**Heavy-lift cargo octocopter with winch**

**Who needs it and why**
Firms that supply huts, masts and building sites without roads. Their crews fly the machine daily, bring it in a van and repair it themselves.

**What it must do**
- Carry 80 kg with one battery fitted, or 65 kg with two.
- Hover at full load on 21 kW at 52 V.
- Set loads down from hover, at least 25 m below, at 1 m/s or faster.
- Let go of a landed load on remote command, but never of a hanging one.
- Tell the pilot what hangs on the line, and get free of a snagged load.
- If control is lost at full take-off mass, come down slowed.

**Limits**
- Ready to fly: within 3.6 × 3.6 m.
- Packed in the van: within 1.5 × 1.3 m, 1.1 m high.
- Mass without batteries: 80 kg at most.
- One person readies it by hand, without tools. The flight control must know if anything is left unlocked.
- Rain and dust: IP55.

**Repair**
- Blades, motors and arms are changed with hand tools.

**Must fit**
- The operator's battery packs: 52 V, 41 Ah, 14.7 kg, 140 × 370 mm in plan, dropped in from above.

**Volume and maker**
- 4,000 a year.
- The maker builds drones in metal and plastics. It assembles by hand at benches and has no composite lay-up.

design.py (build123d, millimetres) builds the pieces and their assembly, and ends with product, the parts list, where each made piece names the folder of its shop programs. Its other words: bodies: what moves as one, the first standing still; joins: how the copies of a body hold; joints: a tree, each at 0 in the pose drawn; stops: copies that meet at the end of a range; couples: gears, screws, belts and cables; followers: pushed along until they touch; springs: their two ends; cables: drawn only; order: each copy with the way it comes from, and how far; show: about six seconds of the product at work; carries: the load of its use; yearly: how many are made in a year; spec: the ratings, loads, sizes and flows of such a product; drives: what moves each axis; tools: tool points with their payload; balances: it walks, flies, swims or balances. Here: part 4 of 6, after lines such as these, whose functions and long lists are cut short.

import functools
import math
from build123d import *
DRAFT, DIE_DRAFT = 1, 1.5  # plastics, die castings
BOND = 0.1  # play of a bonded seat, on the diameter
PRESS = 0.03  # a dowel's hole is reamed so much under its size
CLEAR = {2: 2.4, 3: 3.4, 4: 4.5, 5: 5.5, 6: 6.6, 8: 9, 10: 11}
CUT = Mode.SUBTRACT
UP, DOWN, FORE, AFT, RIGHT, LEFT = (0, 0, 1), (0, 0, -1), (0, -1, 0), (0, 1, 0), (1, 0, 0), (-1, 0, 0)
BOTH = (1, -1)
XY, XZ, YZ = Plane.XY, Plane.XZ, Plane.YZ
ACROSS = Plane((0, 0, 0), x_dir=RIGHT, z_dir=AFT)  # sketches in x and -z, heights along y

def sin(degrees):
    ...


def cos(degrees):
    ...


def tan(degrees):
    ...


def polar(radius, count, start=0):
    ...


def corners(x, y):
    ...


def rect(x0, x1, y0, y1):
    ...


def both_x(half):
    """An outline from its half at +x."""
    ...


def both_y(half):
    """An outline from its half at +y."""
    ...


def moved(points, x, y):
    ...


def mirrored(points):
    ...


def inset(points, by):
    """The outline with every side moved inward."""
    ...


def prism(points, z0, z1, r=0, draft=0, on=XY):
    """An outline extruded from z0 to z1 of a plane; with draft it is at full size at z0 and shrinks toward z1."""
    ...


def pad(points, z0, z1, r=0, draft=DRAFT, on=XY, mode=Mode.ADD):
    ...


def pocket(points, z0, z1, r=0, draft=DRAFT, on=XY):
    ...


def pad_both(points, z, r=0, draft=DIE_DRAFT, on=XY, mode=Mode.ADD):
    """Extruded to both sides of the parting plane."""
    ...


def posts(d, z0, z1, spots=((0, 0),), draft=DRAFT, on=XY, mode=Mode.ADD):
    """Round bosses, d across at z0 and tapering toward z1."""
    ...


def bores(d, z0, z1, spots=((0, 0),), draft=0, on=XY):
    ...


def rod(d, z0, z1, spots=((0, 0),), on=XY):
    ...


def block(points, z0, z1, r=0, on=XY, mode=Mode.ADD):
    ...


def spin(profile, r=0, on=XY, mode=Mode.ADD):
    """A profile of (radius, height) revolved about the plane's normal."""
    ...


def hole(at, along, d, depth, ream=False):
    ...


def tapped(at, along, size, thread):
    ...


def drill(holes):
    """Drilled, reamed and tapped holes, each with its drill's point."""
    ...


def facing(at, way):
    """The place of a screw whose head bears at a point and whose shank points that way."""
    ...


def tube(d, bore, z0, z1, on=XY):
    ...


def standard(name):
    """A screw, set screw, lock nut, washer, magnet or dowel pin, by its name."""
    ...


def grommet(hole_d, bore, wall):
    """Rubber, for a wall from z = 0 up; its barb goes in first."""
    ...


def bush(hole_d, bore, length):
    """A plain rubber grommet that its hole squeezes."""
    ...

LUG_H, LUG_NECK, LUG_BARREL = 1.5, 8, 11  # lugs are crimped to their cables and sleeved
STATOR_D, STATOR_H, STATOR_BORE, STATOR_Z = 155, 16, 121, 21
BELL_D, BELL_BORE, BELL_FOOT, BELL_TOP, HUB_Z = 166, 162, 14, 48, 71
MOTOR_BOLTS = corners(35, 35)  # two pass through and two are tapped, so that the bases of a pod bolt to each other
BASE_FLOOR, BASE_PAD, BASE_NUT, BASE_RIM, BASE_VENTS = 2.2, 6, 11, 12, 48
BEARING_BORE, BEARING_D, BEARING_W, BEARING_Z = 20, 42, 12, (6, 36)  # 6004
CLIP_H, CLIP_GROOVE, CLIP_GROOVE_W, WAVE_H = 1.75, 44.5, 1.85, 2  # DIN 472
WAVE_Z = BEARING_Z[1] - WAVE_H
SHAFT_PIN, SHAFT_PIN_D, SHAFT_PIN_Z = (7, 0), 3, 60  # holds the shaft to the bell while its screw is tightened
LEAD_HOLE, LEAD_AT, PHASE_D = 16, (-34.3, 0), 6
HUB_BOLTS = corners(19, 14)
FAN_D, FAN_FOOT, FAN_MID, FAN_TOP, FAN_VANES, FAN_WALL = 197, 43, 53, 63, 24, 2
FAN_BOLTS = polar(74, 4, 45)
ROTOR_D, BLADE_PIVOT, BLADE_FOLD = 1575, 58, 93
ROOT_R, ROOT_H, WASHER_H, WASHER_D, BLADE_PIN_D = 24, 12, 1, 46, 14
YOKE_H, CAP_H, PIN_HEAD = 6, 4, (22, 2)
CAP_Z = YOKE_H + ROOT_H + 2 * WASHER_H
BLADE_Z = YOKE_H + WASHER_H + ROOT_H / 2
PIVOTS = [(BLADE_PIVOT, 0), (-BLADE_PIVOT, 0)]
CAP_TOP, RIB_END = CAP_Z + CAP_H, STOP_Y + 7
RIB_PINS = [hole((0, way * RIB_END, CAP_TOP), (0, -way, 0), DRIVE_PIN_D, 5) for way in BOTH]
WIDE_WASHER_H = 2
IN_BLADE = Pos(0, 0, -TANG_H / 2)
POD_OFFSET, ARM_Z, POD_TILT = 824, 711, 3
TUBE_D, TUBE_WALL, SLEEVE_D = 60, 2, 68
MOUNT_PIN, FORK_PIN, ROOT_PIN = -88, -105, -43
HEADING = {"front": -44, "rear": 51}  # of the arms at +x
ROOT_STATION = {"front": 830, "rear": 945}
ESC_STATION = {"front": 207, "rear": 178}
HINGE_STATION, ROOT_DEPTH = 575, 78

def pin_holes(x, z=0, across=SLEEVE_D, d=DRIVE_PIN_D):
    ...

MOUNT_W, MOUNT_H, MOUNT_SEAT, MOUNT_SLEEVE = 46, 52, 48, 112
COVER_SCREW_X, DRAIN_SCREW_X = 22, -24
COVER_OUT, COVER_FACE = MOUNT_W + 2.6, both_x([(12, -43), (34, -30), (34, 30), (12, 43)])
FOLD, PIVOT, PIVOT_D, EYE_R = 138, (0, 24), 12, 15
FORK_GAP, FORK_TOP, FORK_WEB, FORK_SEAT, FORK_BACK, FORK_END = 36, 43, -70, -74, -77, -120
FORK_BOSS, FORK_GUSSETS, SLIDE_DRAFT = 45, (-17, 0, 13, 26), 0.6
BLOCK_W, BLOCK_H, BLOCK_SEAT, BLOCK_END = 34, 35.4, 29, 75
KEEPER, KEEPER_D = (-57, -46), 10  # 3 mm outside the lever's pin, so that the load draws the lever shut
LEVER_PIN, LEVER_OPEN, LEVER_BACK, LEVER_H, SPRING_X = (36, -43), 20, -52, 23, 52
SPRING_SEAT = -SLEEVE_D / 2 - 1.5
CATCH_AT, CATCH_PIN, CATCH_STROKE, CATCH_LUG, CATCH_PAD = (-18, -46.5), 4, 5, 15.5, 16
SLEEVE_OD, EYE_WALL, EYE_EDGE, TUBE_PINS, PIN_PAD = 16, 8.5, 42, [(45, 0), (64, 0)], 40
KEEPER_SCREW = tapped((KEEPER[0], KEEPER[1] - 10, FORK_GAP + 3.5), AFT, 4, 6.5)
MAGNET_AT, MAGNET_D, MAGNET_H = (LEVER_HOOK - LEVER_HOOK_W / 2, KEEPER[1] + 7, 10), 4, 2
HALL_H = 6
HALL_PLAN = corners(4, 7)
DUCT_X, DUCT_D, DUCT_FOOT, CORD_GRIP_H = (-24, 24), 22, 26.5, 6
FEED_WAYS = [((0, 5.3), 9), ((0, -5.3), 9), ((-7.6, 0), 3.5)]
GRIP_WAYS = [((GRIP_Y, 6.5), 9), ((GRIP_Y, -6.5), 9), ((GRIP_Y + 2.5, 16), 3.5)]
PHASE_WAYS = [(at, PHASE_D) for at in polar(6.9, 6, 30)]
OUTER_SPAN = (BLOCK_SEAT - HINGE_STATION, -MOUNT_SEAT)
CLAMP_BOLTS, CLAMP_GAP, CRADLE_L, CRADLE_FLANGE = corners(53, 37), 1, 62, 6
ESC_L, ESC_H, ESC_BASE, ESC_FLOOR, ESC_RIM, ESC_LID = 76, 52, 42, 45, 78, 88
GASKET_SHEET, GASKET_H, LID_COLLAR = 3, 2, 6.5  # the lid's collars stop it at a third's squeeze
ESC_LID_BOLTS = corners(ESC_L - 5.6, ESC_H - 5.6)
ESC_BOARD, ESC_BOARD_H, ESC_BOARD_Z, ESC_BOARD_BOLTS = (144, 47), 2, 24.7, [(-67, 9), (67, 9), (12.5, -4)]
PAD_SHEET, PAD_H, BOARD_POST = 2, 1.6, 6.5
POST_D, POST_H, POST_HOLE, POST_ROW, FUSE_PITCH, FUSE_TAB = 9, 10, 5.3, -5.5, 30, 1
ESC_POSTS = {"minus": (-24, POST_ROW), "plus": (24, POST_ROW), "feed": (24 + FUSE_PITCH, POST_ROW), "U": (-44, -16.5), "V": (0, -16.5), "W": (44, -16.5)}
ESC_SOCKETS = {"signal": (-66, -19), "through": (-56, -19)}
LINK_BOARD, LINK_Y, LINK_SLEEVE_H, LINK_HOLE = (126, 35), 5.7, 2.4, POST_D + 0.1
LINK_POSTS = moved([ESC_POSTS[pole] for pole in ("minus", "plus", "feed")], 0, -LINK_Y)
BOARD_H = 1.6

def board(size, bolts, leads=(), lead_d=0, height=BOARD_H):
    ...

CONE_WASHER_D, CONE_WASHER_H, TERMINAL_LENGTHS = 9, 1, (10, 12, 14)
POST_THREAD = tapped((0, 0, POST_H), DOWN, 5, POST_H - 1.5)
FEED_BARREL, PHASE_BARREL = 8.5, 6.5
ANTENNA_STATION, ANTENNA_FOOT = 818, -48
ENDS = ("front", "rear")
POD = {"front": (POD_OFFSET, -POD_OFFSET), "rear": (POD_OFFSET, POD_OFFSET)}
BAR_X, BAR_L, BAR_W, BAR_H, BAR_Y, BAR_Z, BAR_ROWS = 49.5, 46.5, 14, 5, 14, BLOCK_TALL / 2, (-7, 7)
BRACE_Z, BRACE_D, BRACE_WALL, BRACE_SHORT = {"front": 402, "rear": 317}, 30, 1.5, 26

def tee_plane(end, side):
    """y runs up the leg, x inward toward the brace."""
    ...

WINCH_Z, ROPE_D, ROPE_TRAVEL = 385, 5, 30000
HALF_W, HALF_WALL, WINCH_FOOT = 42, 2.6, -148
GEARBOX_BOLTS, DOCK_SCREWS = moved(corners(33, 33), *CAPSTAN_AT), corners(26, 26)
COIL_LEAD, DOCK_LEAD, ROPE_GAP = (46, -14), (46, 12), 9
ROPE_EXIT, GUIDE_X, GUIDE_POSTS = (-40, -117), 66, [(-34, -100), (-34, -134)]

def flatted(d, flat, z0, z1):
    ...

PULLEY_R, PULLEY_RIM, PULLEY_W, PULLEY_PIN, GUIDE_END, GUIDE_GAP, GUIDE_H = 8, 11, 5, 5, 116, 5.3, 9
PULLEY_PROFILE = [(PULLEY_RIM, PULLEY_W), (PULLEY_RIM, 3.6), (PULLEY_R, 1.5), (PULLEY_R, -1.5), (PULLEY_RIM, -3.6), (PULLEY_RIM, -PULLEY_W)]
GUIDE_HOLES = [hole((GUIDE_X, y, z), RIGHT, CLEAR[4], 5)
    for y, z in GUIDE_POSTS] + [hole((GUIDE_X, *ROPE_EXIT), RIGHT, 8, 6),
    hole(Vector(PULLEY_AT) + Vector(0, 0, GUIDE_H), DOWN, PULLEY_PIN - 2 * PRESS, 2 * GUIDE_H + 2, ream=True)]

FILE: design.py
def rope_guide_moulding():
    with BuildPart() as part:
        z = -ROPE_EXIT[1]
        fork = both_y([(GUIDE_X, 23, 1), (GUIDE_X + 4, 23, 1), (GUIDE_X + 4, GUIDE_H, 1), (GUIDE_END, GUIDE_H, 5)])
        pad(moved(fork, 0, z), -24, -46, draft=0.55, on=ACROSS)
        pocket(rect(GUIDE_X + 4, GUIDE_END - 3, z - GUIDE_GAP - 0.2, z + GUIDE_GAP + 0.2), -24, -46, 2, 0.55, ACROSS)
    return part.part


def make_rope_guide():
    with BuildPart() as part:
        add(rope_guide_moulding())
        drill(GUIDE_HOLES)
    return part.part


def make_pulley():
    with BuildPart() as part:
        spin([(PULLEY_PIN / 2 + 0.05, PULLEY_W), *PULLEY_PROFILE, (PULLEY_PIN / 2 + 0.05, -PULLEY_W)])
    return part.part


def make_pulley_pin():
    return standard(f"ISO2338 {PULLEY_PIN}x{2 * GUIDE_H}")


def make_rope_eyelet():
    with BuildPart() as part:
        spin([(4, -HALF_WALL, 0.5), (5.95, -HALF_WALL), (5.95, 0), (7.5, 0), (7.5, 2), (4, 2, 1.5)])
    return part.part


# the loaded rope leaves by a polished bell mouth of four rope diameters' radius, whose neck the housing's halves hold; heights from their foot
BELL_MOUTH_R, THROAT, THROAT_Z, FAIRLEAD_D, FAIRLEAD_Z, NECK_D, NECK_H = 20, 3.5, 9.5, 24, (-2.5, 10.5), 2 * ROPE_GAP - 0.4, 3
MOUTH = THROAT + BELL_MOUTH_R - math.sqrt(BELL_MOUTH_R ** 2 - (THROAT_Z - FAIRLEAD_Z[0]) ** 2)


def make_fairlead():
    with BuildPart() as part:
        rod(FAIRLEAD_D, *FAIRLEAD_Z)
        spin(rect(NECK_D / 2, FAIRLEAD_D, 0, NECK_H), mode=CUT)
        with BuildSketch(XZ):
            with BuildLine():
                Polyline((THROAT, THROAT_Z), (THROAT + 1, FAIRLEAD_Z[1]), (0, FAIRLEAD_Z[1]), (0, FAIRLEAD_Z[0]), (MOUTH, FAIRLEAD_Z[0]))
                RadiusArc((MOUTH, FAIRLEAD_Z[0]), (THROAT, THROAT_Z), BELL_MOUTH_R)
            make_face()
        revolve(axis=Axis.Z, mode=CUT)
    return part.part


# The hook comes home against a buffer that carries the transmitter in its face, 3 mm from the receiver's coil and 9.5 below the steel fairlead.
# The winch slows to 0.1 m/s over the last half metre, by its encoder. The switch, let into the dock's floor over the hook's ring magnet, trips 5 mm
# before the buffer is touched; should it fail, the buffer gives 5.5 mm and the hook lands on a stop ring, 3 mm short of the switch.
DOCK_H, DOCK_WALL, BUFFER_D, BUFFER_H, OVER_TRAVEL, STOP_RING_W = 33, 2.5, 59, 12, 5.5, 2.2
COIL_D, COIL_BORE, COIL_H, COIL_SUNK, RECEIVER_H, RING_MAGNET_D, RING_MAGNET_BORE = 42, 30, 2, 0.5, 3, 49, 43
DOCK_SWITCH, LEAD_GAP = ((RING_MAGNET_D + RING_MAGNET_BORE) / 4, 0), 6
BUFFER_Z = WINCH_FOOT - DOCK_WALL - BUFFER_H


def make_dock():
    with BuildPart() as part:
        spin([(FAIRLEAD_D / 2 + 0.3, 0), (54, 0, 2), (61.5, 3 - DOCK_H), (66, 2.6 - DOCK_H), (66, -DOCK_H), (59.4, -DOCK_H), (52.2, -DOCK_WALL),
            (FAIRLEAD_D / 2 + 0.3, -DOCK_WALL)])
        r, crest = BUFFER_D / 2 + 0.5, OVER_TRAVEL - BUFFER_H - DOCK_WALL
        spin([(r, -DOCK_WALL), (r + 0.1, crest), (r + STOP_RING_W, crest), (r + STOP_RING_W + 0.1, -DOCK_WALL)])
        pocket(rect(r - 3, r + 5, -LEAD_GAP, LEAD_GAP), -DOCK_WALL, crest - 1, draft=-DRAFT)
        bores(CLEAR[4], -DOCK_WALL, 0, DOCK_SCREWS)
        bores(4, -DOCK_WALL, 0, [COIL_LEAD, DOCK_LEAD])
        block(moved(inset(HALL_PLAN, -BOND), *DOCK_SWITCH), -DOCK_WALL, 0, 1, mode=CUT)
    return part.part


def make_dock_buffer():
    """Microcellular polyurethane; z = 0 is the face that the hook meets. A notch clears the switch and the leads."""
    with BuildPart() as part:
        seat = COIL_H + COIL_SUNK
        spin([(COIL_D / 2, 0), (BUFFER_D / 2, 0), (BUFFER_D / 2 - 0.3, BUFFER_H), (FAIRLEAD_D / 2 + 1, BUFFER_H), (COIL_BORE / 2, seat), (COIL_D / 2, seat)])
        block(rect(DOCK_SWITCH[0] - 5, BUFFER_D, -8, 8), 0, BUFFER_H, mode=CUT)
    return part.part


def make_transmitter():
    return tube(COIL_D, COIL_BORE, 0, COIL_H)


def make_receiver():
    return tube(COIL_D, COIL_BORE, 0, RECEIVER_H)


def make_ring_magnet():
    return tube(RING_MAGNET_D, RING_MAGNET_BORE, 0, RECEIVER_H)


# ---------------------------------------------------------------- hook: origin between the jaws' pivots, drawn in x and z
HOOK_Z, HOOK_DEEP, HOOK_WALL, HOOK_HEADS = 78, 30, 2, 18
HOOK_TOP = WINCH_Z + BUFFER_Z - HOOK_Z
JAW_X, JAW_H, JAW_GAP, CHEEK_H, JAW_OPEN = 17.5, 5, 6, 3, 48
# a jaw's tail swings through the level, so that the yoke shuts it even dry; a heel over each hub keeps the yoke from tilting under a one-sided load
JAW_TAIL, JAW_TAIL_AT, JAW_TAIL_R, JAW_HUB_R = 8.5, -10, 3.2, 6
YOKE_FOOT, YOKE_HEEL, YOKE_TOE_X = JAW_TAIL * sin(JAW_TAIL_AT) + JAW_TAIL_R, JAW_HUB_R + 0.3, JAW_X + JAW_HUB_R + 0.2
STROKE = round(JAW_TAIL * (sin(JAW_TAIL_AT + JAW_OPEN) - sin(JAW_TAIL_AT)), 1)
HOOK_SCREWS = mirrored([(42, 90), (32, 40)])
HOOK_FLOOR, CHEEK_FOOT, PRONG_X, LEG_X = 32, 34.5, (14, 28), (JAW_X + 0.5, 28.3)
HOOK_PLAN = both_x([(38, HOOK_FLOOR), (38, 72), (48, 86), (50, 121), (40, HOOK_TOP)])
CROWN_W, CROWN_TAPER = 27, 2.5  # the top is kept flat over the ring magnet; it lies in the dock
# the cheeks carry the receiver close under the shell's top, and their shoulders bear that top when it meets the dock
CHEEK_TOP, RECEIVER_Z = HOOK_TOP - HOOK_WALL - 0.2, HOOK_TOP - HOOK_WALL - 0.5 - RECEIVER_H
# the rope ends in a stopper knot (5 kN) under a steel washer, which lies in a window of each cheek and lets the hook swivel
ANCHOR_D, ANCHOR_BORE, ANCHOR_H, ANCHOR_Z, ANCHOR_WINDOW, KNOT_D, KNOT_H = 20, 5.5, 4.5, 126.5, 9.7, 16, 16
# a foam gasket in the shells' joint is squeezed by a third; a rubber seal in two halves shuts the floor round the prongs and the yoke's legs
HOOK_GASKET_SHEET, HOOK_RIM, PRONG_SEAL_X, PRONG_SEAL_DEEP, SEAL_GRIP = 1.5, 0.5, 31, 8.5, 0.1
NUT_FOOT, NUT_W, NUT_H, SCREW_D = 45, 5, 14, 6
SCREW_TIP = NUT_FOOT + STROKE + 0.7
YOKE_TOP, COLLAR_D, COLLAR_H, THRUST_W, THRUST_H, JAW_MOTOR_H = NUT_FOOT + NUT_H + 3.3, 12, 7, 11, 6, 25
THRUST_Z = YOKE_TOP + STROKE + COLLAR_H
JAW_MOTOR_Z = THRUST_Z + THRUST_H
CHEEK_PINS, CHEEK_PIN_D = mirrored([(JAW_X, 0), (30, 132)]), 5
CHEEK_HOLES = [hole((x, y, CHEEK_H), DOWN, CHEEK_PIN_D - PRESS, CHEEK_H + 2, ream=True) for x, y in CHEEK_PINS]
CHEEK_WINDOW = both_x([(NUT_W + 0.4, NUT_FOOT), (NUT_W + 0.4, YOKE_TOP + 3), (COLLAR_D / 2 + 0.6, YOKE_TOP + 3), (COLLAR_D / 2 + 0.6, THRUST_Z - 0.2),
    (THRUST_W + 0.2, THRUST_Z - 0.2), (THRUST_W + 0.2, JAW_MOTOR_Z), (6.2, JAW_MOTOR_Z), (6.2, JAW_MOTOR_Z + JAW_MOTOR_H + 0.2)])
CHEEK_OUT = JAW_GAP / 2 + CHEEK_H
BUTTON_Z, BUTTON_D, HOOK_LEDS, PORT_PLAN = 89, 17, [(x, 68) for x in (-9, -2, 2, 6, 10)], rect(-14, 14, 42, 59)
HOOK_BOARD, HOOK_BOARD_Y, HOOK_BOARD_Z, HOOK_BOARD_BOLTS = (54, 68), -19, 76, [(-21, 12), (21, 12), (-19, -26)]
CELL_AT, HOOK_PARTS, SWITCH_H, LED_HOLE, ROPE_NOTCH = (0, 18, 106), BOARD_H - HOOK_BOARD_Y, 1.5, 2, 9
HOOK_PADS = {"CELL+": (22.5, 30), "CELL-": (-22.5, 30), "JAW1": (-13.5, 30), "JAW2": (-10, 30), "QI+": (-2, 28), "GND": (2, 28)}

def make_hook_cheek():
    with BuildPart() as part:
        (inner, outer), ring = PRONG_X, RING_MAGNET_D / 2 + 1.5
        block(both_x([(inner, CHEEK_FOOT), (inner, 8), (11, 4), (11, -7, 5), (outer, -7, 7), (outer, CHEEK_FOOT), (35.6, CHEEK_FOOT), (35.6, 73.5),
            (45.5, 87), (45.5, 94), (36, CHEEK_TOP), (ring, CHEEK_TOP, 1), (ring, RECEIVER_Z, 1)]), 0, CHEEK_H, 1.5)
        block(CHEEK_WINDOW, 0, CHEEK_H, mode=CUT)
        block(rect(-ANCHOR_WINDOW, ANCHOR_WINDOW, ANCHOR_Z - KNOT_H - 0.5, ANCHOR_Z + ANCHOR_H), 0, CHEEK_H, 0.5, mode=CUT)
        for way in BOTH:
            block([(way * 18, 56), (way * 27, 56), (way * 27, 76), (way * 33, 92), (way * 28, 123), (way * 18, 123)], 0, CHEEK_H, 3, mode=CUT)
        bores(CLEAR[3], 0, CHEEK_H, HOOK_SCREWS)
        drill(CHEEK_HOLES)
    return part.part


JAW_HOLES = [hole((0, 0, JAW_H), DOWN, 5.1, JAW_H + 2, ream=True)]


def make_jaw():
    """The tip points to -x; the yoke bears on the tail."""
    with BuildPart() as part:
        tail = polar(JAW_TAIL, 1, JAW_TAIL_AT)
        block([(0.3 - JAW_X, -7.5, 2), (2, -6, 3), *moved(tail, 0, -2.5), *tail, (0, 4), (0.3 - JAW_X, -0.5, 3)], 0, JAW_H)
        rod(2 * JAW_HUB_R, 0, JAW_H)
        rod(2 * JAW_TAIL_R, 0, JAW_H, tail)
        drill(JAW_HOLES)
    return part.part


def make_jaw_yoke():
    with BuildPart() as part:
        lip, ear = NUT_FOOT + NUT_H + 0.3, NUT_W + 0.2
        foot = [(LEG_X[0], YOKE_HEEL, 0.5), (YOKE_TOE_X, YOKE_HEEL, 2), (YOKE_TOE_X, YOKE_FOOT, 0.3), (LEG_X[1], YOKE_FOOT, 0.5)]
        half = [(LEG_X[0], NUT_FOOT - 9, 2), *foot, (LEG_X[1], NUT_FOOT, 2), (ear + 4, NUT_FOOT, 2),
            (ear + 4, YOKE_TOP, 1), (SCREW_D / 2 + 0.4, YOKE_TOP), (SCREW_D / 2 + 0.4, lip), (ear, lip), (ear, NUT_FOOT)]
        block(both_x(half), 0, JAW_H)
    return part.part


# nut, screw, block and motor stand along z
NUT_THREAD = tapped((0, 0, NUT_H), DOWN, SCREW_D, NUT_H + 2)


def make_jaw_nut():
    with BuildPart() as part:
        block(corners(NUT_W, NUT_W), 0, NUT_H)
        drill([NUT_THREAD])
    return part.part


SCREW_L = THRUST_Z - SCREW_TIP
SCREW_PROFILE = [(SCREW_D / 2 - 0.6, SCREW_L), (SCREW_D / 2, SCREW_L - 0.6), (SCREW_D / 2, COLLAR_H), (COLLAR_D / 2, COLLAR_H), (COLLAR_D / 2, 0)]
SCREW_BORE, GRUB_Z, JAW_SHAFT_FLAT = hole((0, 0, 0), UP, 3.1, 6.2), COLLAR_H / 2, 1
GRUB_HOLE = dict(tapped((COLLAR_D / 2, 0, GRUB_Z), LEFT, 3, 6.3), depth=6.6)


def make_jaw_screw():
    """z = 0 is its thrust face."""
    with BuildPart() as part:
        spin([(0, SCREW_L), *SCREW_PROFILE, (0, 0)])
        drill([SCREW_BORE, GRUB_HOLE])
    return part.part


THRUST_HOLE = hole((0, 0, THRUST_H), DOWN, 4.1, THRUST_H + 2)


def make_thrust_block():
    """Its middle sits in both cheeks' windows, its ears between the cheeks."""
    with BuildPart() as part:
        ear = JAW_GAP / 2 - 0.15
        block(both_x([(THRUST_W, -CHEEK_OUT), (THRUST_W, -ear), (THRUST_W + 3, -ear), (THRUST_W + 3, ear), (THRUST_W, ear), (THRUST_W, CHEEK_OUT)]), 0, THRUST_H)
        drill([THRUST_HOLE])
    return part.part


def make_jaw_motor():
    with BuildPart() as part:
        block(corners(6, 5), 0, JAW_MOTOR_H, 0.5)
        block(rect(-4, 4, -8, -4), JAW_MOTOR_H - 5, JAW_MOTOR_H)
        rod(4, -0.7, 0)
        bores(3.04, -0.7, 6)
    return part.part


def make_jaw_motor_shaft():
    with BuildPart() as part:
        rod(2.98, -2, 5.95)
        add(flatted(2.98, JAW_SHAFT_FLAT, -12, -2))
    return part.part


def make_hook_spacer():
    return tube(7, 3.2, 0, JAW_GAP)


ANCHOR_EDGE = 1  # where the rope enters and leaves the bore


def make_rope_anchor():
    with BuildPart() as part:
        r = ANCHOR_BORE / 2
        spin([(r + ANCHOR_EDGE, 0), (ANCHOR_D / 2, 0), (ANCHOR_D / 2, ANCHOR_H - 0.6), (ANCHOR_D / 2 - 0.6, ANCHOR_H), (r + ANCHOR_EDGE, ANCHOR_H),
            (r, ANCHOR_H - ANCHOR_EDGE), (r, ANCHOR_EDGE)])
    return part.part


def make_rope_knot():
    """A barrel knot of three turns."""
    with BuildPart() as part:
        r, step = KNOT_D / 2, KNOT_H / 3
        turns = [p for k in range(3) for p in ((r - 2, k * step), (r, (k + 0.3) * step), (r, (k + 0.7) * step))]
        spin([(0, 0), *turns, (r - 2, KNOT_H), (0, KNOT_H)])
    return part.part


def make_prong_seal():
    """One half, slipped over a cheek's prongs; z runs up the hook, -y outward from the joint of the shells."""
    with BuildPart() as part:
        lip = HOOK_FLOOR + HOOK_WALL + 0.2
        block(rect(-PRONG_SEAL_X - SEAL_GRIP, PRONG_SEAL_X + SEAL_GRIP, -PRONG_SEAL_DEEP - 2 * SEAL_GRIP, 0), HOOK_FLOOR - 0.5, CHEEK_FOOT)
        block(rect(-PRONG_X[1], PRONG_X[1], -PRONG_SEAL_DEEP - 1.5, -CHEEK_OUT - 1), lip, lip + 1)
        for way in BOTH:
            for (x0, x1), near, far in ((PRONG_X, JAW_GAP / 2 + SEAL_GRIP, CHEEK_OUT), (LEG_X, 0, JAW_H / 2)):
                block(rect(way * (x0 + SEAL_GRIP), way * (x1 - SEAL_GRIP), SEAL_GRIP - far, -near), HOOK_FLOOR - 1, CHEEK_FOOT, mode=CUT)
    return part.part


HOOK_GASKET = [(PRONG_SEAL_X, HOOK_FLOOR), *HOOK_PLAN[:5], (ROPE_NOTCH / 2, HOOK_TOP), (ROPE_NOTCH / 2, HOOK_TOP - HOOK_WALL),
    *inset(HOOK_PLAN, HOOK_WALL)[4::-1], (PRONG_SEAL_X, HOOK_FLOOR + HOOK_WALL)]


def make_hook_gasket():
    """One side of the joint, from the prong seal to the rope's grommet."""
    with BuildPart() as part:
        block(HOOK_GASKET, 0, HOOK_GASKET_SHEET)
    return part.part


def hook_notches():
    return [prism(rect(-PRONG_SEAL_X, PRONG_SEAL_X, HOOK_FLOOR - 2, HOOK_FLOOR + 3), 0, PRONG_SEAL_DEEP, draft=DRAFT),
        Solid.make_cylinder(ROPE_NOTCH / 2, 5, ACROSS.offset(HOOK_TOP - 4))]


def hook_body(wall=0):
    """A shell's outside, or with a wall the room in it; z runs from the joint of the shells outward."""
    with BuildPart() as part:
        shoulder, face = 19 - wall / 4, HOOK_DEEP - wall
        pad(inset(HOOK_PLAN, wall), 0, shoulder)
        pad(inset(HOOK_PLAN, wall + shoulder * tan(DRAFT)), shoulder, face, 0, 32)
        pad(inset(rect(-CROWN_W, CROWN_W, 122, HOOK_TOP), wall + shoulder * tan(DRAFT)), shoulder, face)
        block([(122, face), (HOOK_TOP + 1, face - CROWN_TAPER), (HOOK_TOP + 1, face)], -60, 60, on=YZ, mode=CUT)
    return part.part


def hook_shell(front):
    with BuildPart() as part:
        face = HOOK_DEEP - HOOK_WALL
        add(hook_body())
        add(hook_body(HOOK_WALL), mode=CUT)
        for x, y in HOOK_SCREWS:
            half = 4.7 if front else 3.2
            add(prism(moved(corners(half + 4, half), x + math.copysign(4, x), y), HOOK_DEEP, CHEEK_OUT, 2.5, 0.6) & hook_body(HOOK_WALL / 2))
        add(hook_notches(), mode=CUT)
        block(corners(60, HOOK_TOP + 5), 0, HOOK_RIM, mode=CUT)
        if front:
            bores(6.2, HOOK_HEADS, HOOK_DEEP, HOOK_SCREWS, -DRAFT)
            bores(3.4, CHEEK_OUT, HOOK_HEADS, HOOK_SCREWS, 0.6)
            seats = moved(HOOK_BOARD_BOLTS, 0, HOOK_BOARD_Z)
            posts(6.4, face + 1, HOOK_PARTS, seats)
            bores(2.3, -HOOK_BOARD_Y, face + 0.5, seats)
            add(tube(BUTTON_D + 4, BUTTON_D + 0.4, HOOK_DEEP - 1, HOOK_DEEP + 0.8, Plane((0, BUTTON_Z, 0))))
            bores(BUTTON_D + 0.4, face, HOOK_DEEP, [(0, BUTTON_Z)])
            bores(LED_HOLE, face, HOOK_DEEP, HOOK_LEDS)
            pad(inset(PORT_PLAN, -3), HOOK_DEEP - 1, HOOK_DEEP + 1, 4, 20)
            block(PORT_PLAN, face, HOOK_DEEP + 1, 2, mode=CUT)
        else:
            bores(2.5, CHEEK_OUT, HOOK_HEADS + 5, HOOK_SCREWS, 0.6)
            for x in (-20, 20):
                add(prism(rect(x - 0.9, x + 0.9, CELL_AT[2] - 11, CELL_AT[2] + 11), face + 1, CELL_AT[1],
                    draft=DRAFT).cut(Solid.make_cylinder(9.25, 66, Plane((-33, CELL_AT[2], CELL_AT[1]), z_dir=RIGHT))))
    return part.part


def make_hook_front():
    return hook_shell(True)


def make_hook_back():
    return hook_shell(False)


def make_hook_board():
    return board(HOOK_BOARD, HOOK_BOARD_BOLTS)


def make_hook_button():
    """Its thin top gives, and its stem stands 0.2 over the board's switch; z = 0 is the shell's inner face."""
    with BuildPart() as part:
        r, stem = BUTTON_D / 2, HOOK_PARTS + SWITCH_H + 0.2 - (HOOK_DEEP - HOOK_WALL)
        spin([(0, 3.6), (r, 3.2, 1), (r, 0), (r + 2.5, 0), (r + 2.5, -1), (r - 1.2, -1), (r - 1.4, 2.2), (1.6, 2.4), (1.3, stem), (0, stem)])
    return part.part


def make_light_pipe():
    """z = 0 is the shell's outer face. It is shut in between the wall, which its collar lies on, and the board."""
    with BuildPart() as part:
        rod(LED_HOLE + 0.04, -8, 0)
        rod(LED_HOLE + 1, -HOOK_WALL - 1, -HOOK_WALL)
    return part.part


def make_hook_grommet():
    return grommet(ROPE_NOTCH, ROPE_D, HOOK_WALL)


def make_port_cover():
    with BuildPart() as part:
        block(inset(PORT_PLAN, -0.1), 0, 3, 2)
        pad(rect(-7, 7, 54, 58), 3, 4.5, 1, 10)
    return part.part


def make_cell():
    with BuildPart() as part:
        rod(18.4, 0, 65)
    return part.part


# ---------------------------------------------------------------- lamp: z points forward from the floor of its housing
LAMP_AT, LAMP_PLAN, LAMP_DEEP, LAMP_FLOOR = (0, -225, 350), corners(45, 24), 15, 2.5
LAMP_LEDS = [(x, y) for x in (-31, -15.5, 0, 15.5, 31) for y in (-7.5, 7.5)]
LAMP_BOARD, LAMP_SCREWS, LAMP_BOLTS = (80, 38), [(-23, 0), (23, 0)], [(-8, 16), (8, 16)]
LAMP_HOLES = [tapped((x, y, 0), DOWN, 3, 9) for x, y in LAMP_SCREWS] + [tapped((x, y, -11), UP, 4, 6) for x, y in LAMP_BOLTS]
BEZEL_Z, BEZEL_H, LENS_H, LAMP_LEAD, LAMP_LEAD_D = 9, 2, 1.5, (0, -14), 7


def lamp_housing_casting():
    with BuildPart() as part:
        pad(LAMP_PLAN, LAMP_DEEP, -LAMP_FLOOR, 7, 2)
        pocket(inset(LAMP_PLAN, 3), LAMP_DEEP, 0, 2, 2)
        add([prism(rect(x - 1.2, x + 1.2, -20, 20), 1 - LAMP_FLOOR, -11, draft=2) for x in (-38, -31, -16, 16, 31, 38)])
        posts(9, 1 - LAMP_FLOOR, -11, LAMP_BOLTS, 2)
        posts(7, 1 - LAMP_FLOOR, -7, LAMP_SCREWS, 2)
        bores(LAMP_LEAD_D, 0, -LAMP_FLOOR, [LAMP_LEAD])
    return part.part


def make_lamp_housing():
    with BuildPart() as part:
        add(lamp_housing_casting())
        drill(LAMP_HOLES)
    return part.part


def make_lamp_grommet():
    return bush(LAMP_LEAD_D, 4, 6)


PLUG_X, PLUG_L, PLUG_D = -146, 64, 11


def make_lamp_plug():
    """An in-line connector along x; z = 0 is the foot of its adhesive clip."""
    with BuildPart() as part:
        axis = Plane((0, 0, PLUG_D / 2 + 1.5), z_dir=RIGHT)
        spin(both_y([(0, PLUG_L / 2), (3, PLUG_L / 2), (3.6, 22), (4.5, 22), (4.5, 10), (PLUG_D / 2, 10)]), on=axis)
        block(corners(7, 7), 0, PLUG_D / 2, 1)
    return part.part


def make_lamp_board():
    return board(LAMP_BOARD, LAMP_SCREWS)


def make_lamp_bezel():
    with BuildPart() as part:
        pad(inset(LAMP_PLAN, 3.4), BEZEL_Z + BEZEL_H, BEZEL_Z, 2, 2)
        posts(12.6, BEZEL_Z + 1, 5, LAMP_LEDS, 14)
        posts(7.5, BEZEL_Z + 1, BOARD_H, LAMP_SCREWS)
        bores(10, BEZEL_Z + BEZEL_H, 5, LAMP_LEDS, 18)
        bores(13, BEZEL_Z + BEZEL_H, BEZEL_Z + BEZEL_H - 0.6, LAMP_LEDS[3:8:2], 20)
        bores(6, BEZEL_Z + BEZEL_H, BEZEL_Z - 0.5, LAMP_SCREWS)
        bores(3.6, BEZEL_Z, BOARD_H, LAMP_SCREWS, DRAFT)
    return part.part


def make_lamp_lens():
    with BuildPart() as part:
        block(inset(LAMP_PLAN, 3.4), 0, LENS_H, 2)
    return part.part


BRACE_Y = {end: tee_plane(end, 1).origin.Y for end in ENDS}
HANGER_RING = (BRACE_Y["front"] - LAMP_AT[1], BRACE_Z["front"] - LAMP_AT[2])
LAMP_HANGER_HOLES = [hole((x, 15, z), FORE, CLEAR[4], 5) for x, z in LAMP_BOLTS]


def lamp_hanger_moulding():
    """Origin as the lamp's, in the frame's directions."""
    with BuildPart() as part:
        y, z = HANGER_RING
        strap = [(11, 9), (14.5, 9), (14.5, 33, 7), (y + 15, z - 3), (y + 14, z - 6.5), (11, 30.6, 4)]
        pad_both(strap, 15, draft=0.6, on=YZ)
        pad_both([(10, 31), (y + 16, z - 5), (y + 6, z + 15)], 1.5, on=YZ)
        for way in BOTH:
            posts(BRACE_D + 6, 0, way * 20, [HANGER_RING], on=YZ)
        block([(9, z + 19), (21, z - 14), (21, z + 19)], -y - 19, -y + 19, on=XZ, mode=CUT)
        block([(-9, z + 19), (-21, z - 14), (-21, z + 19)], -y - 19, -y + 19, on=XZ, mode=CUT)
        for way in BOTH:
            bores(BRACE_D + BOND, 0, way * 20, [HANGER_RING], -0.55, YZ)
    return part.part


def make_lamp_hanger():
    with BuildPart() as part:
        add(lamp_hanger_moulding())
        drill(LAMP_HANGER_HOLES)
    return part.part


# ---------------------------------------------------------------- putting it together
PLACES, BODIES, JOINS, ORDER = {}, {"frame": []}, [], []
JOINTS, STOPS, COUPLES, FOLLOWERS, SPRINGS, DRIVES, CABLES = [], [], [], [], [], [], []
HERE, FLIP, ACROSS_ARM = Location(), Rot(180, 0, 0), Rot(0, 0, 90)
FASTENERS = {"Cap screw": "ISO4762", "Button screw": "ISO7380", "Tapping screw": "TAPPING", "Lock nut": "ISO10511", "Dowel": "ISO2338", "Nylon washer": "NYLON",
    "Set screw": "ISO4026", "Washer": "ISO7089", "Disc magnet": "MAGNET"}


def numbers(vector, digits=3):
    return [round(v, digits) + 0.0 for v in vector]


class Bench:
    """A group that is built aside, step by step. Places and ways are given in its own frame."""

    def __init__(self, name, frame=HERE, body="frame"):
        self.name, self.frame, self.body, self.steps = name, frame, body, []

    def point(self, at):
        return numbers((self.frame * Pos(at)).position)

    def way(self, way):
        return numbers((self.frame * Pos(way)).position - self.frame.position, 6)

    def copy(self, piece, at=HERE, body=None):
        PLACES.setdefault(piece, []).append(self.frame * at)
        name = f"{piece}-{len(PLACES[piece])}"
        BODIES.setdefault(body or self.body, []).append(name)
        return name

    def step(self, names, way=None, travel=60, **words):
        if isinstance(way, list):
            words["path"] = [self.way(move) for move in way]
        elif way:
            words.update({"from": self.way(way), "travel": travel})
        self.steps.append({"put": names, **words})
        return names

    def put(self, piece, way=None, travel=60, at=HERE, body=None, **joins):
        """One copy, which comes from `way`; joins: glue=, press= and so on name what it is joined to."""
        name, = self.step([self.copy(piece, at, body)], way, travel)
        JOINS.extend([name, other, kind] for kind, other in joins.items())
        return name

    def put_all(self, piece, way, travel, places, body=None, **joins):
        names = self.step([self.copy(piece, at, body) for at in places], way, travel)
        JOINS.extend([name, other, kind] for name in names for kind, other in joins.items())
        return names

    def pin(self, holes, socket):
        for h in holes:
            self.put("Drive pin", tuple(-Vector(h["along"])), 16, facing(h["at"], h["along"]), press=socket)

    def within(self, at, body=None):
        """The same bench, with another frame."""
        part = Bench(self.name, self.frame * at, body or self.body)
        part.steps = self.steps
        return part

    def screw(self, piece, spots, way, body=None, travel=None):
        """Screws whose heads bear at the spots and whose shanks point that way."""
        return self.put_all(piece, tuple(-Vector(way)), travel or float(piece.split("x")[-1]) + 8, [facing(at, way) for at in spots], body)

    def take(self, group, way=None, travel=60):
        ORDER.append({"group": group.name, "steps": group.steps})
        self.step([f"@{group.name}"], way, travel)

    def hinge(self, name, on, at, axis, **words):
        JOINTS.append({"name": name, "type": "hinge", "on": on, "moves": name, "at": self.point(at), "axis": self.way(axis), **words})

    def points(self, *points, body=None):
        return [(body or self.body, self.point(at)) for at in points]


def level(spots, z):
    return [(x, y, z) for x, y in spots]


def cable(d, colour, route):
    ahead = [Vector(b[1]) - Vector(a[1]) for a, b in zip(route, route[1:])]
    ways = [(a * a.length + b * b.length).normalized() for a, b in zip(ahead[:1] + ahead, ahead + ahead[-1:])]
    CABLES.append({"d": d, "finish": f"{colour} rubber", "through": [[body, at, numbers(way)] for (body, at), way in zip(route, ways)]})


def bearing(bench, at, way, travel, turning):
    return bench.step([bench.copy("Bearing outer ring", at), bench.copy("Bearing inner ring", at, turning)], way, travel)


def motor_core(name, frame, arm):
    core = Bench(f"{name} core", frame, arm)
    base = core.put("Motor base")
    core.put("Motor grommet", UP, 45, Pos(LEAD_AT), snap=base)
    lower = bearing(core, Pos(0, 0, BEARING_Z[0]), DOWN, 30, name)
    core.put("Circlip", DOWN, 20, Pos(0, 0, BEARING_Z[0] - CLIP_H), snap=base)
    core.put("Bearing spacer", UP, 45, Pos(0, 0, BEARING_Z[0] + BEARING_W), name)
    core.put("Wave spring", UP, 30, Pos(0, 0, WAVE_Z))
    upper = bearing(core, Pos(0, 0, BEARING_Z[1]), UP, 30, name)
    shaft = core.put("Motor shaft", DOWN, 75, ACROSS_ARM, name)
    core.put("Dowel 3x8", UP, 12, ACROSS_ARM * Pos(*SHAFT_PIN, SHAFT_PIN_Z), name, press=shaft)
    JOINS.extend([[lower[0], base, "press"], [lower[1], shaft, "press"], [upper[1], shaft, "press"]])
    return core, core.put("Stator", UP, 45, Pos(0, 0, STATOR_Z), glue=base)


def rotor(name, arm, frame, stator, hand, upright):
    """Bell, fan, hub and blades of one motor; the hub lies across the arm."""
    bell = Bench(f"{name} bell", frame * ACROSS_ARM, name)
    can = bell.put("Bell")
    magnets = bell.put("Magnet ring", DOWN, 35, Pos(0, 0, STATOR_Z), glue=can)
    bell.put("Fan guard", UP, 40)
    bell.put("Fan cover", UP, 20)
    bell.screw("Cap screw M3x20", level(FAN_BOLTS, FAN_TOP + FAN_WALL), DOWN)
    hub = Bench(f"{name} hub", bell.frame * Pos(0, 0, HUB_Z), name)
    hub.put("Hub yoke")
    hub.put_all("Blade pin", DOWN, 32, [Pos(x, y) for x, y in PIVOTS])
    washers = hub.put_all("Blade washer", UP, 25, [Pos(x, y, YOKE_H) for x, y in PIVOTS])
    for way, washer, side in list(zip(BOTH, washers, "AB"))[::-hand]:
        joint = f"{name} blade {side}"
        at = Pos(way * BLADE_PIVOT, 0, BLADE_Z) * Rot(0, 0, 90 + way * (BLADE_FOLD - 90)) * (HERE if upright else FLIP)
        moulding = Bench(f"{joint} moulding", hub.frame * at, joint)
        tang = moulding.put("Blade tang", at=IN_BLADE)
        sense = "Anticlockwise" if hand > 0 else "Clockwise"
        core = moulding.put(f"{sense} spar", UP, 20)
        blade_copy = moulding.put(f"{sense} blade", UP, 20, overmould=tang)
        JOINS.append([blade_copy, core, "overmould"])
        hub.take(moulding, UP, 60)
        hub.hinge(joint, name, (way * BLADE_PIVOT, 0, BLADE_Z), (0, 0, -way), range=[0, 2 * BLADE_FOLD], holds_by=[washer, blade_copy])
    hub.put_all("Blade washer", UP, 25, [Pos(x, y, CAP_Z - WASHER_H) for x, y in PIVOTS])
    hub.pin(RIB_PINS * upright, hub.put("Upper hub cap" if upright else "Lower hub cap", UP, 25))
    hub.put_all("Wide washer", UP, 15, [Pos(x, y, CAP_TOP + 1) for x, y in PIVOTS])
    hub.screw("Button screw M8x16", level(PIVOTS, CAP_TOP + 1 + WIDE_WASHER_H), DOWN)
    # torque passes from the magnets through the bell to the hub; the shaft and its screw carry thrust only
    bell.hinge(name, arm, (0, 0, STATOR_Z), (0, 0, hand if upright else -hand))
    DRIVES.append({"joint": name, "by": [stator, magnets], "rated": 20, "peak": 45, "speed": 18700})
    return bell, hub


def terminal_screw_for(stack):
    """The longest that stays clear of the floor of the post's thread."""
    return f"Terminal screw M5x{max(n for n in TERMINAL_LENGTHS if n - CONE_WASHER_H - stack <= POST_THREAD['tap_depth'] - 0.5)}"


def controller(name, box, seat):
    """A speed controller on its thermal pad, with link board and fuse on its posts; the seat's z points away from the wall."""
    wall, card = box.within(seat.location), Bench(name, box.frame * seat.offset(PAD_H).location, box.body)
    wall.put("Thermal pad", UP, 50)
    card.put_all("Power post", UP, 15, [Pos(x, y, ESC_BOARD_H) for x, y in ESC_POSTS.values()], solder=card.put("Speed controller"))
    wall.take(card, UP, 50)
    wall.screw("Cap screw M3x8", level(ESC_BOARD_BOLTS, PAD_H + ESC_BOARD_H), DOWN, travel=45)
    top = PAD_H + ESC_BOARD_H + POST_H
    link = Bench(f"{name} link", wall.frame * Pos(0, LINK_Y, top), box.body)
    capacitors = link.put("Link board", at=Pos(0, 0, (LINK_SLEEVE_H - BOARD_H) / 2))
    link.put_all("Link sleeve", UP, 15, [Pos(at) for at in LINK_POSTS], solder=capacitors)
    wall.take(link, UP, 40)
    wall.put("Rotor fuse", UP, 40, Pos(ESC_POSTS["plus"][0] + FUSE_PITCH / 2, POST_ROW, top + LINK_SLEEVE_H))
    wall.screw(terminal_screw_for(LINK_SLEEVE_H + FUSE_TAB), [(*ESC_POSTS["plus"], top + LINK_SLEEVE_H + FUSE_TAB)], DOWN, travel=35)
    return wall.frame


LUG_WAYS = {"minus": 180, "feed": 0, "U": 0, "V": 0, "W": 180}
FEED_LUGS = {1: ("minus", 0), -1: ("feed", -90)}  # each board of a box takes one pole of the arm's pair, and passes it on by a jumper


def connect(bench, fed):
    """Screws the lugs to one controller's posts, and gives the ends of its cables."""
    ends = {name: bench.points((x, y, PAD_H + ESC_BOARD_H + 4), (x, y, 26)) for name, (x, y) in ESC_SOCKETS.items()}
    for post, angle in LUG_WAYS.items():
        top = z = PAD_H + ESC_BOARD_H + POST_H
        z += {"minus": LINK_SLEEVE_H, "feed": LINK_SLEEVE_H + FUSE_TAB}.get(post, 0)
        if post == fed[0]:
            lug = bench.within(Pos(*ESC_POSTS[post], z) * Rot(0, 0, fed[1]))
            lug.put("Feed lug", UP, 35)
            ends["pair"] = lug.points(*[(LUG_NECK + x, 0, FEED_BARREL / 2) for x in (4, LUG_BARREL + 2)])
            z += LUG_H
        lug = bench.within(Pos(*ESC_POSTS[post], z) * Rot(0, 0, angle))
        lug.put("Phase lug", UP, 35)
        lug.screw(terminal_screw_for(z + LUG_H - top), [(0, 0, LUG_H)], DOWN, travel=35)
        ends[post] = lug.points(*[(LUG_NECK + 1, 0, up) for up in (6, LUG_BARREL + 4)])
    return ends


SIDES = {1: "right", -1: "left"}
centre = Bench("centre frame", Pos(0, 0, ARM_Z))
ARMS = {}

def arm(end, side):
    name = f"{end} {SIDES[side]}"
    fold, latch, safety = f"{name} arm", f"{name} latch", f"{name} safety catch"
    frame = Pos(side * POD[end][0], POD[end][1], ARM_Z) * Rot(0, 0, 90 + side * (HEADING[end] - 90))
    hand = side if end == "rear" else -side
    to_rear, to_pivot = (HERE if way > 0 else FLIP for way in (side, -hand))
    knuckle = Pos(-HINGE_STATION, 0, 0) * to_pivot

    inner = Bench(f"{name} inner arm", frame)
    pipe = inner.put(f"{end.title()} inner tube")
    if end == "rear":
        inner.put("Antenna grommet", DOWN, 10, Pos(-ANTENNA_STATION, 0, 0.2 - TUBE_D / 2), press=pipe)
        inner.put("Antenna clip", RIGHT, 190, Pos(-ANTENNA_STATION, 0, 0), glue=pipe)
        inner.put("Arm antenna", DOWN, 20, Pos(-ANTENNA_STATION, 0, ANTENNA_FOOT))
    root, joint = inner.within(Pos(-ROOT_STATION[end], 0, 0)), inner.within(knuckle)
    root.pin(pin_holes(ROOT_PIN), root.put("Root socket", LEFT, 100, glue=pipe))
    fork = joint.put("Hinge fork", RIGHT, 60, glue=pipe)
    joint.pin(pin_holes(FORK_PIN), fork)
    keeper = joint.put("Keeper pin", UP, 100, Pos(*KEEPER, -FORK_BOSS), press=fork)
    joint.screw("Set screw M4x4", [(KEEPER[0], KEEPER[1] - KEEPER_D / 2 - 4, KEEPER_SCREW["at"][2])], AFT)
    switch_y, switch_z = MAGNET_AT[1] + 6, MAGNET_AT[2]
    joint.put("Hall switch", RIGHT, 100, Plane((FORK_WEB, switch_y, switch_z), x_dir=AFT, z_dir=RIGHT).location, glue=fork)

    catch = Bench(f"{name} hinge", frame * knuckle, fold)
    eye = catch.put("Hinge block")
    saddle = catch.put("Cable saddle", LEFT, 80, Pos(*PIVOT))
    JOINS.append([catch.put("Pivot sleeve", DOWN, 85, Pos(*PIVOT), glue=eye), saddle, "glue"])
    lock = Bench(latch, catch.frame, fold)
    lock.put("Pivot bolt", (0, 0, hand), 115, to_pivot * facing((0, -hand * PIVOT[1], -FORK_BOSS), UP), "frame")
    lock.put("Lock nut M10", (0, 0, -hand), 25, to_pivot * Pos(0, -hand * PIVOT[1], FORK_BOSS), "frame")
    spring = lock.put("Latch spring", FORE, 25, Plane((SPRING_X, SPRING_SEAT, 0), z_dir=FORE).location)
    handle = Bench(f"{name} lever", catch.frame, latch)
    lever = handle.put("Latch lever")
    setting, = handle.screw("Set screw M6x6", [(KEEPER[0] - KEEPER_D / 2 - 6, KEEPER[1], 0)], RIGHT)
    handle.put("Disc magnet 4x2", AFT, 15, Plane(MAGNET_AT, z_dir=FORE).location, glue=lever)
    lock.take(handle, FORE, 40)
    lock.put("Dowel 6x45", (0, 0, -hand), 55, Pos(*LEVER_PIN, -22.5), latch, press=lever)
    under = facing((*CATCH_AT, hand * LEVER_H), (0, 0, -hand))
    plunger = lock.step([lock.copy("Safety catch", under, latch), lock.copy("Safety catch pin", under, safety)], (0, 0, hand), 30)
    catch.hinge(fold, "frame", (*PIVOT, 0), UP, range=[0, FOLD], after={safety: CATCH_STROKE, latch: LEVER_OPEN}, holds_by=[setting, keeper])
    catch.hinge(latch, fold, (*LEVER_PIN, 0), UP, range=[0, LEVER_OPEN], after={safety: CATCH_STROKE})
    JOINTS.append({"name": safety, "type": "slide", "on": latch, "moves": safety, "at": catch.point(under.position), "axis": DOWN,
        "range": [0, CATCH_STROKE], "holds_by": plunger})
    STOPS.extend({"joint": safety, "at": at, "between": plunger} for at in (0, CATCH_STROKE))
    # a front pod comes to rest on the rear arm just as its peg reaches the fork
    STOPS.extend([{"joint": fold, "at": 0, "between": [eye, keeper]}, {"joint": fold, "at": FOLD, "between": [eye, fork]},
        {"joint": latch, "at": 0, "between": [lever, keeper]}, {"joint": latch, "at": LEVER_OPEN, "between": [lever, eye]}])
    SPRINGS.append({"copy": spring, "from": [fold, catch.point((SPRING_X, SPRING_SEAT, 0))], "to": [latch, catch.point((SPRING_X, LEVER_BACK, 0))]})

    box = Bench(f"{name} controller box", frame * Pos(-ESC_STATION[end], 0, 0) * to_rear, fold)
    case = box.put("Controller case")
    for piece, x in zip(("Feed grommet", "Phase grommet"), DUCT_X):
        box.put(piece, AFT, 55, Pos(x, DUCT_FOOT) * ACROSS.location, press=case)
    seats = {way: controller(f"{name} controller {way}", box, Plane((0, ESC_FLOOR, way * ESC_BOARD_Z), x_dir=(-way, 0, 0), z_dir=AFT)) for way in BOTH}

    outer = Bench(f"{name} outer arm", frame, fold)
    pipe = outer.put(f"{end.title()} outer tube", at=to_rear)
    outer.put("Hinge cord grip", LEFT, 20, to_pivot * YZ.offset(OUTER_SPAN[0] + 1).location, press=pipe)
    outer.take(catch, LEFT, 70)
    JOINS.append([eye, pipe, "glue"])
    for way in BOTH:
        outer.screw("Button screw M5x12", [(x - HINGE_STATION, y, way * PIN_PAD) for x, y in TUBE_PINS], (0, 0, -way))
    outer.take(box, (0, side, 0), 50)
    outer.put("Arm cradle", (0, -side, 0), 50, Pos(-ESC_STATION[end], 0, 0) * to_rear, clamp=pipe)
    outer.screw("Cap screw M5x16", [(x - ESC_STATION[end], -side * CRADLE_FLANGE, z) for x, z in CLAMP_BOLTS], (0, side, 0))

    pod = Bench(f"{name} pod", frame * Rot(0, -POD_TILT, 0), fold)
    mount = pod.put("Motor mount")
    JOINS.append([mount, pipe, "glue"])
    motors = {way: (f"{name} {'upper' if way > 0 else 'lower'} rotor", pod.frame * (HERE if way > 0 else FLIP) * Pos(0, 0, MOUNT_H)) for way in BOTH}
    cores, stators = {}, {}
    for way, (motor, seat) in motors.items():
        cores[way], stators[way] = motor_core(motor, seat, fold)
        pod.take(cores[way], (0, 0, way), 20)
    for way in BOTH:
        pod.screw("Cap screw M6x120", [(x, way * y, way * (MOUNT_H + BASE_PAD)) for x, y in MOTOR_BOLTS[::2]], (0, 0, -way), travel=170)
    pod.put("Pod cover", RIGHT, 80)
    for way in BOTH:
        pod.screw("Button screw M4x8", [(COVER_SCREW_X, way * COVER_OUT, 0)], (0, -way, 0))
        pod.screw("Button screw M4x6", [(DRAIN_SCREW_X, way * MOUNT_W, 0)], (0, -way, 0))
    hubs = []
    for way, (motor, seat) in motors.items():
        bell, hub = rotor(motor, fold, seat, stators[way], hand * way, way > 0)
        pod.take(bell, (0, 0, way), 70)
        pod.screw("Button screw M8x20", [(0, 0, way * (MOUNT_H + HUB_Z))], (0, 0, -way), motor)
        hubs.append(hub)
    outer.take(pod, RIGHT, 90)
    outer.pin(pin_holes(MOUNT_PIN), mount)

    # the box is wired with the pod on, and closed last
    open_box = outer.within(frame.inverse() * box.frame)
    boards = {way: connect(outer.within(frame.inverse() * seat), FEED_LUGS[way]) for way, seat in seats.items()}
    open_box.put("Controller gasket", AFT, 20, ACROSS.offset(ESC_RIM).location)
    open_box.put("Controller lid", AFT, 20)
    open_box.screw("Button screw M4x12", [(x, ESC_RIM + GASKET_H + 3, z) for x, z in ESC_LID_BOLTS], FORE)
    for way, core in cores.items():
        for k, phase in enumerate("UVW"):
            y, z = polar(7, 3, 90)[k]
            u, v = PHASE_WAYS[k][0]
            lug = -side * way * (ESC_POSTS[phase][0] + (LUG_NECK + 1) * cos(LUG_WAYS[phase]))
            duct = [((DUCT_X[1] + u + lug) / 2, ESC_RIM + 4, side * way * (4 + 3 * k))] + [(DUCT_X[1] + u, depth, side * way * v)
                for depth in (ESC_FLOOR + 22, ESC_FLOOR, DUCT_FOOT)]
            along = outer.points((DUCT_X[1] + 30 - ESC_STATION[end], y, way * (10 + z * 0.6)), (-MOUNT_SEAT - 8, y, way * (9 + z * 0.6)))
            cable(PHASE_D, "black", boards[side * way][phase] + box.points(*duct) + along + core.points((LEAD_AT[0] + z / 2, y / 2, -16),
                (LEAD_AT[0] + z / 2, y / 2, 6), (-52, y, 30), (-55, y, 41), (-66, y, STATOR_Z + STATOR_H + 4)))
    for post, arch in (("minus", [(0, ESC_RIM + 8, 0)]), ("feed", [(-35, ESC_RIM + 7, 26), (35, ESC_RIM + 7, -26)])):
        cable(PHASE_D, "orange", boards[1][post] + box.points(*arch) + boards[-1][post][::-1])
    cable(3, "black", boards[-1]["through"] + box.points((-35, ESC_RIM - 3, 0), (35, ESC_RIM - 3, 0)) + boards[1]["signal"][::-1])

    rotors = Bench(name)
    for hub in hubs:
        bolts = rotors.within(hub.frame, hub.body)
        bolts.take(hub, UP, 45)
        bolts.screw("Cap screw M6x35", level(HUB_BOLTS, CAP_TOP), DOWN)

    def from_root(y, z):
        return inner.points(*[(x - ROOT_STATION[end], -hand * y, -hand * z) for x in (-ROOT_DEPTH - 25, 0)]) + joint.points((FORK_BACK - 5, y, z))

    def through(k):
        """From the frame, along the arm and round its hinge's saddle, to a controller: the plus cable, the minus cable or the signal lead."""
        (y, z), (u, v) = GRIP_WAYS[k][0], FEED_WAYS[k][0]
        run = from_root(y, z) + catch.points(*[(x, y, z) for x in (0, BLOCK_SEAT, BLOCK_SEAT + 20, HINGE_STATION + DUCT_X[0] - 35 - ESC_STATION[end])])
        run += box.points(*[(DUCT_X[0] + u, depth, side * v) for depth in (DUCT_FOOT, ESC_FLOOR, ESC_FLOOR + 10)])
        arch, way, name = [([(-5, 76, -3), (35, 76, 8), (52, 68, 10)], -1, "pair"), ([(-17, 70, 12)], 1, "pair"), ([(-50, 74, -4)], -1, "signal")][k]
        return run + box.points(*arch) + boards[way][name][::-1]

    to_switch = from_root(-15, 0) + joint.points((FORK_WEB + 2, -17, 4), (FORK_WEB + HALL_H / 2, switch_y + 4, switch_z))
    ARMS[end, side] = inner, outer, lock, rotors, through, to_switch


for end in ENDS:
    for side in BOTH:
        arm(end, side)


BARS = {pole: XZ.location * Pos(way * BAR_X, BAR_Z, -BAR_Y) for pole, way in (("plus", 1), ("minus", -1))}  # their faces, in the terminal block
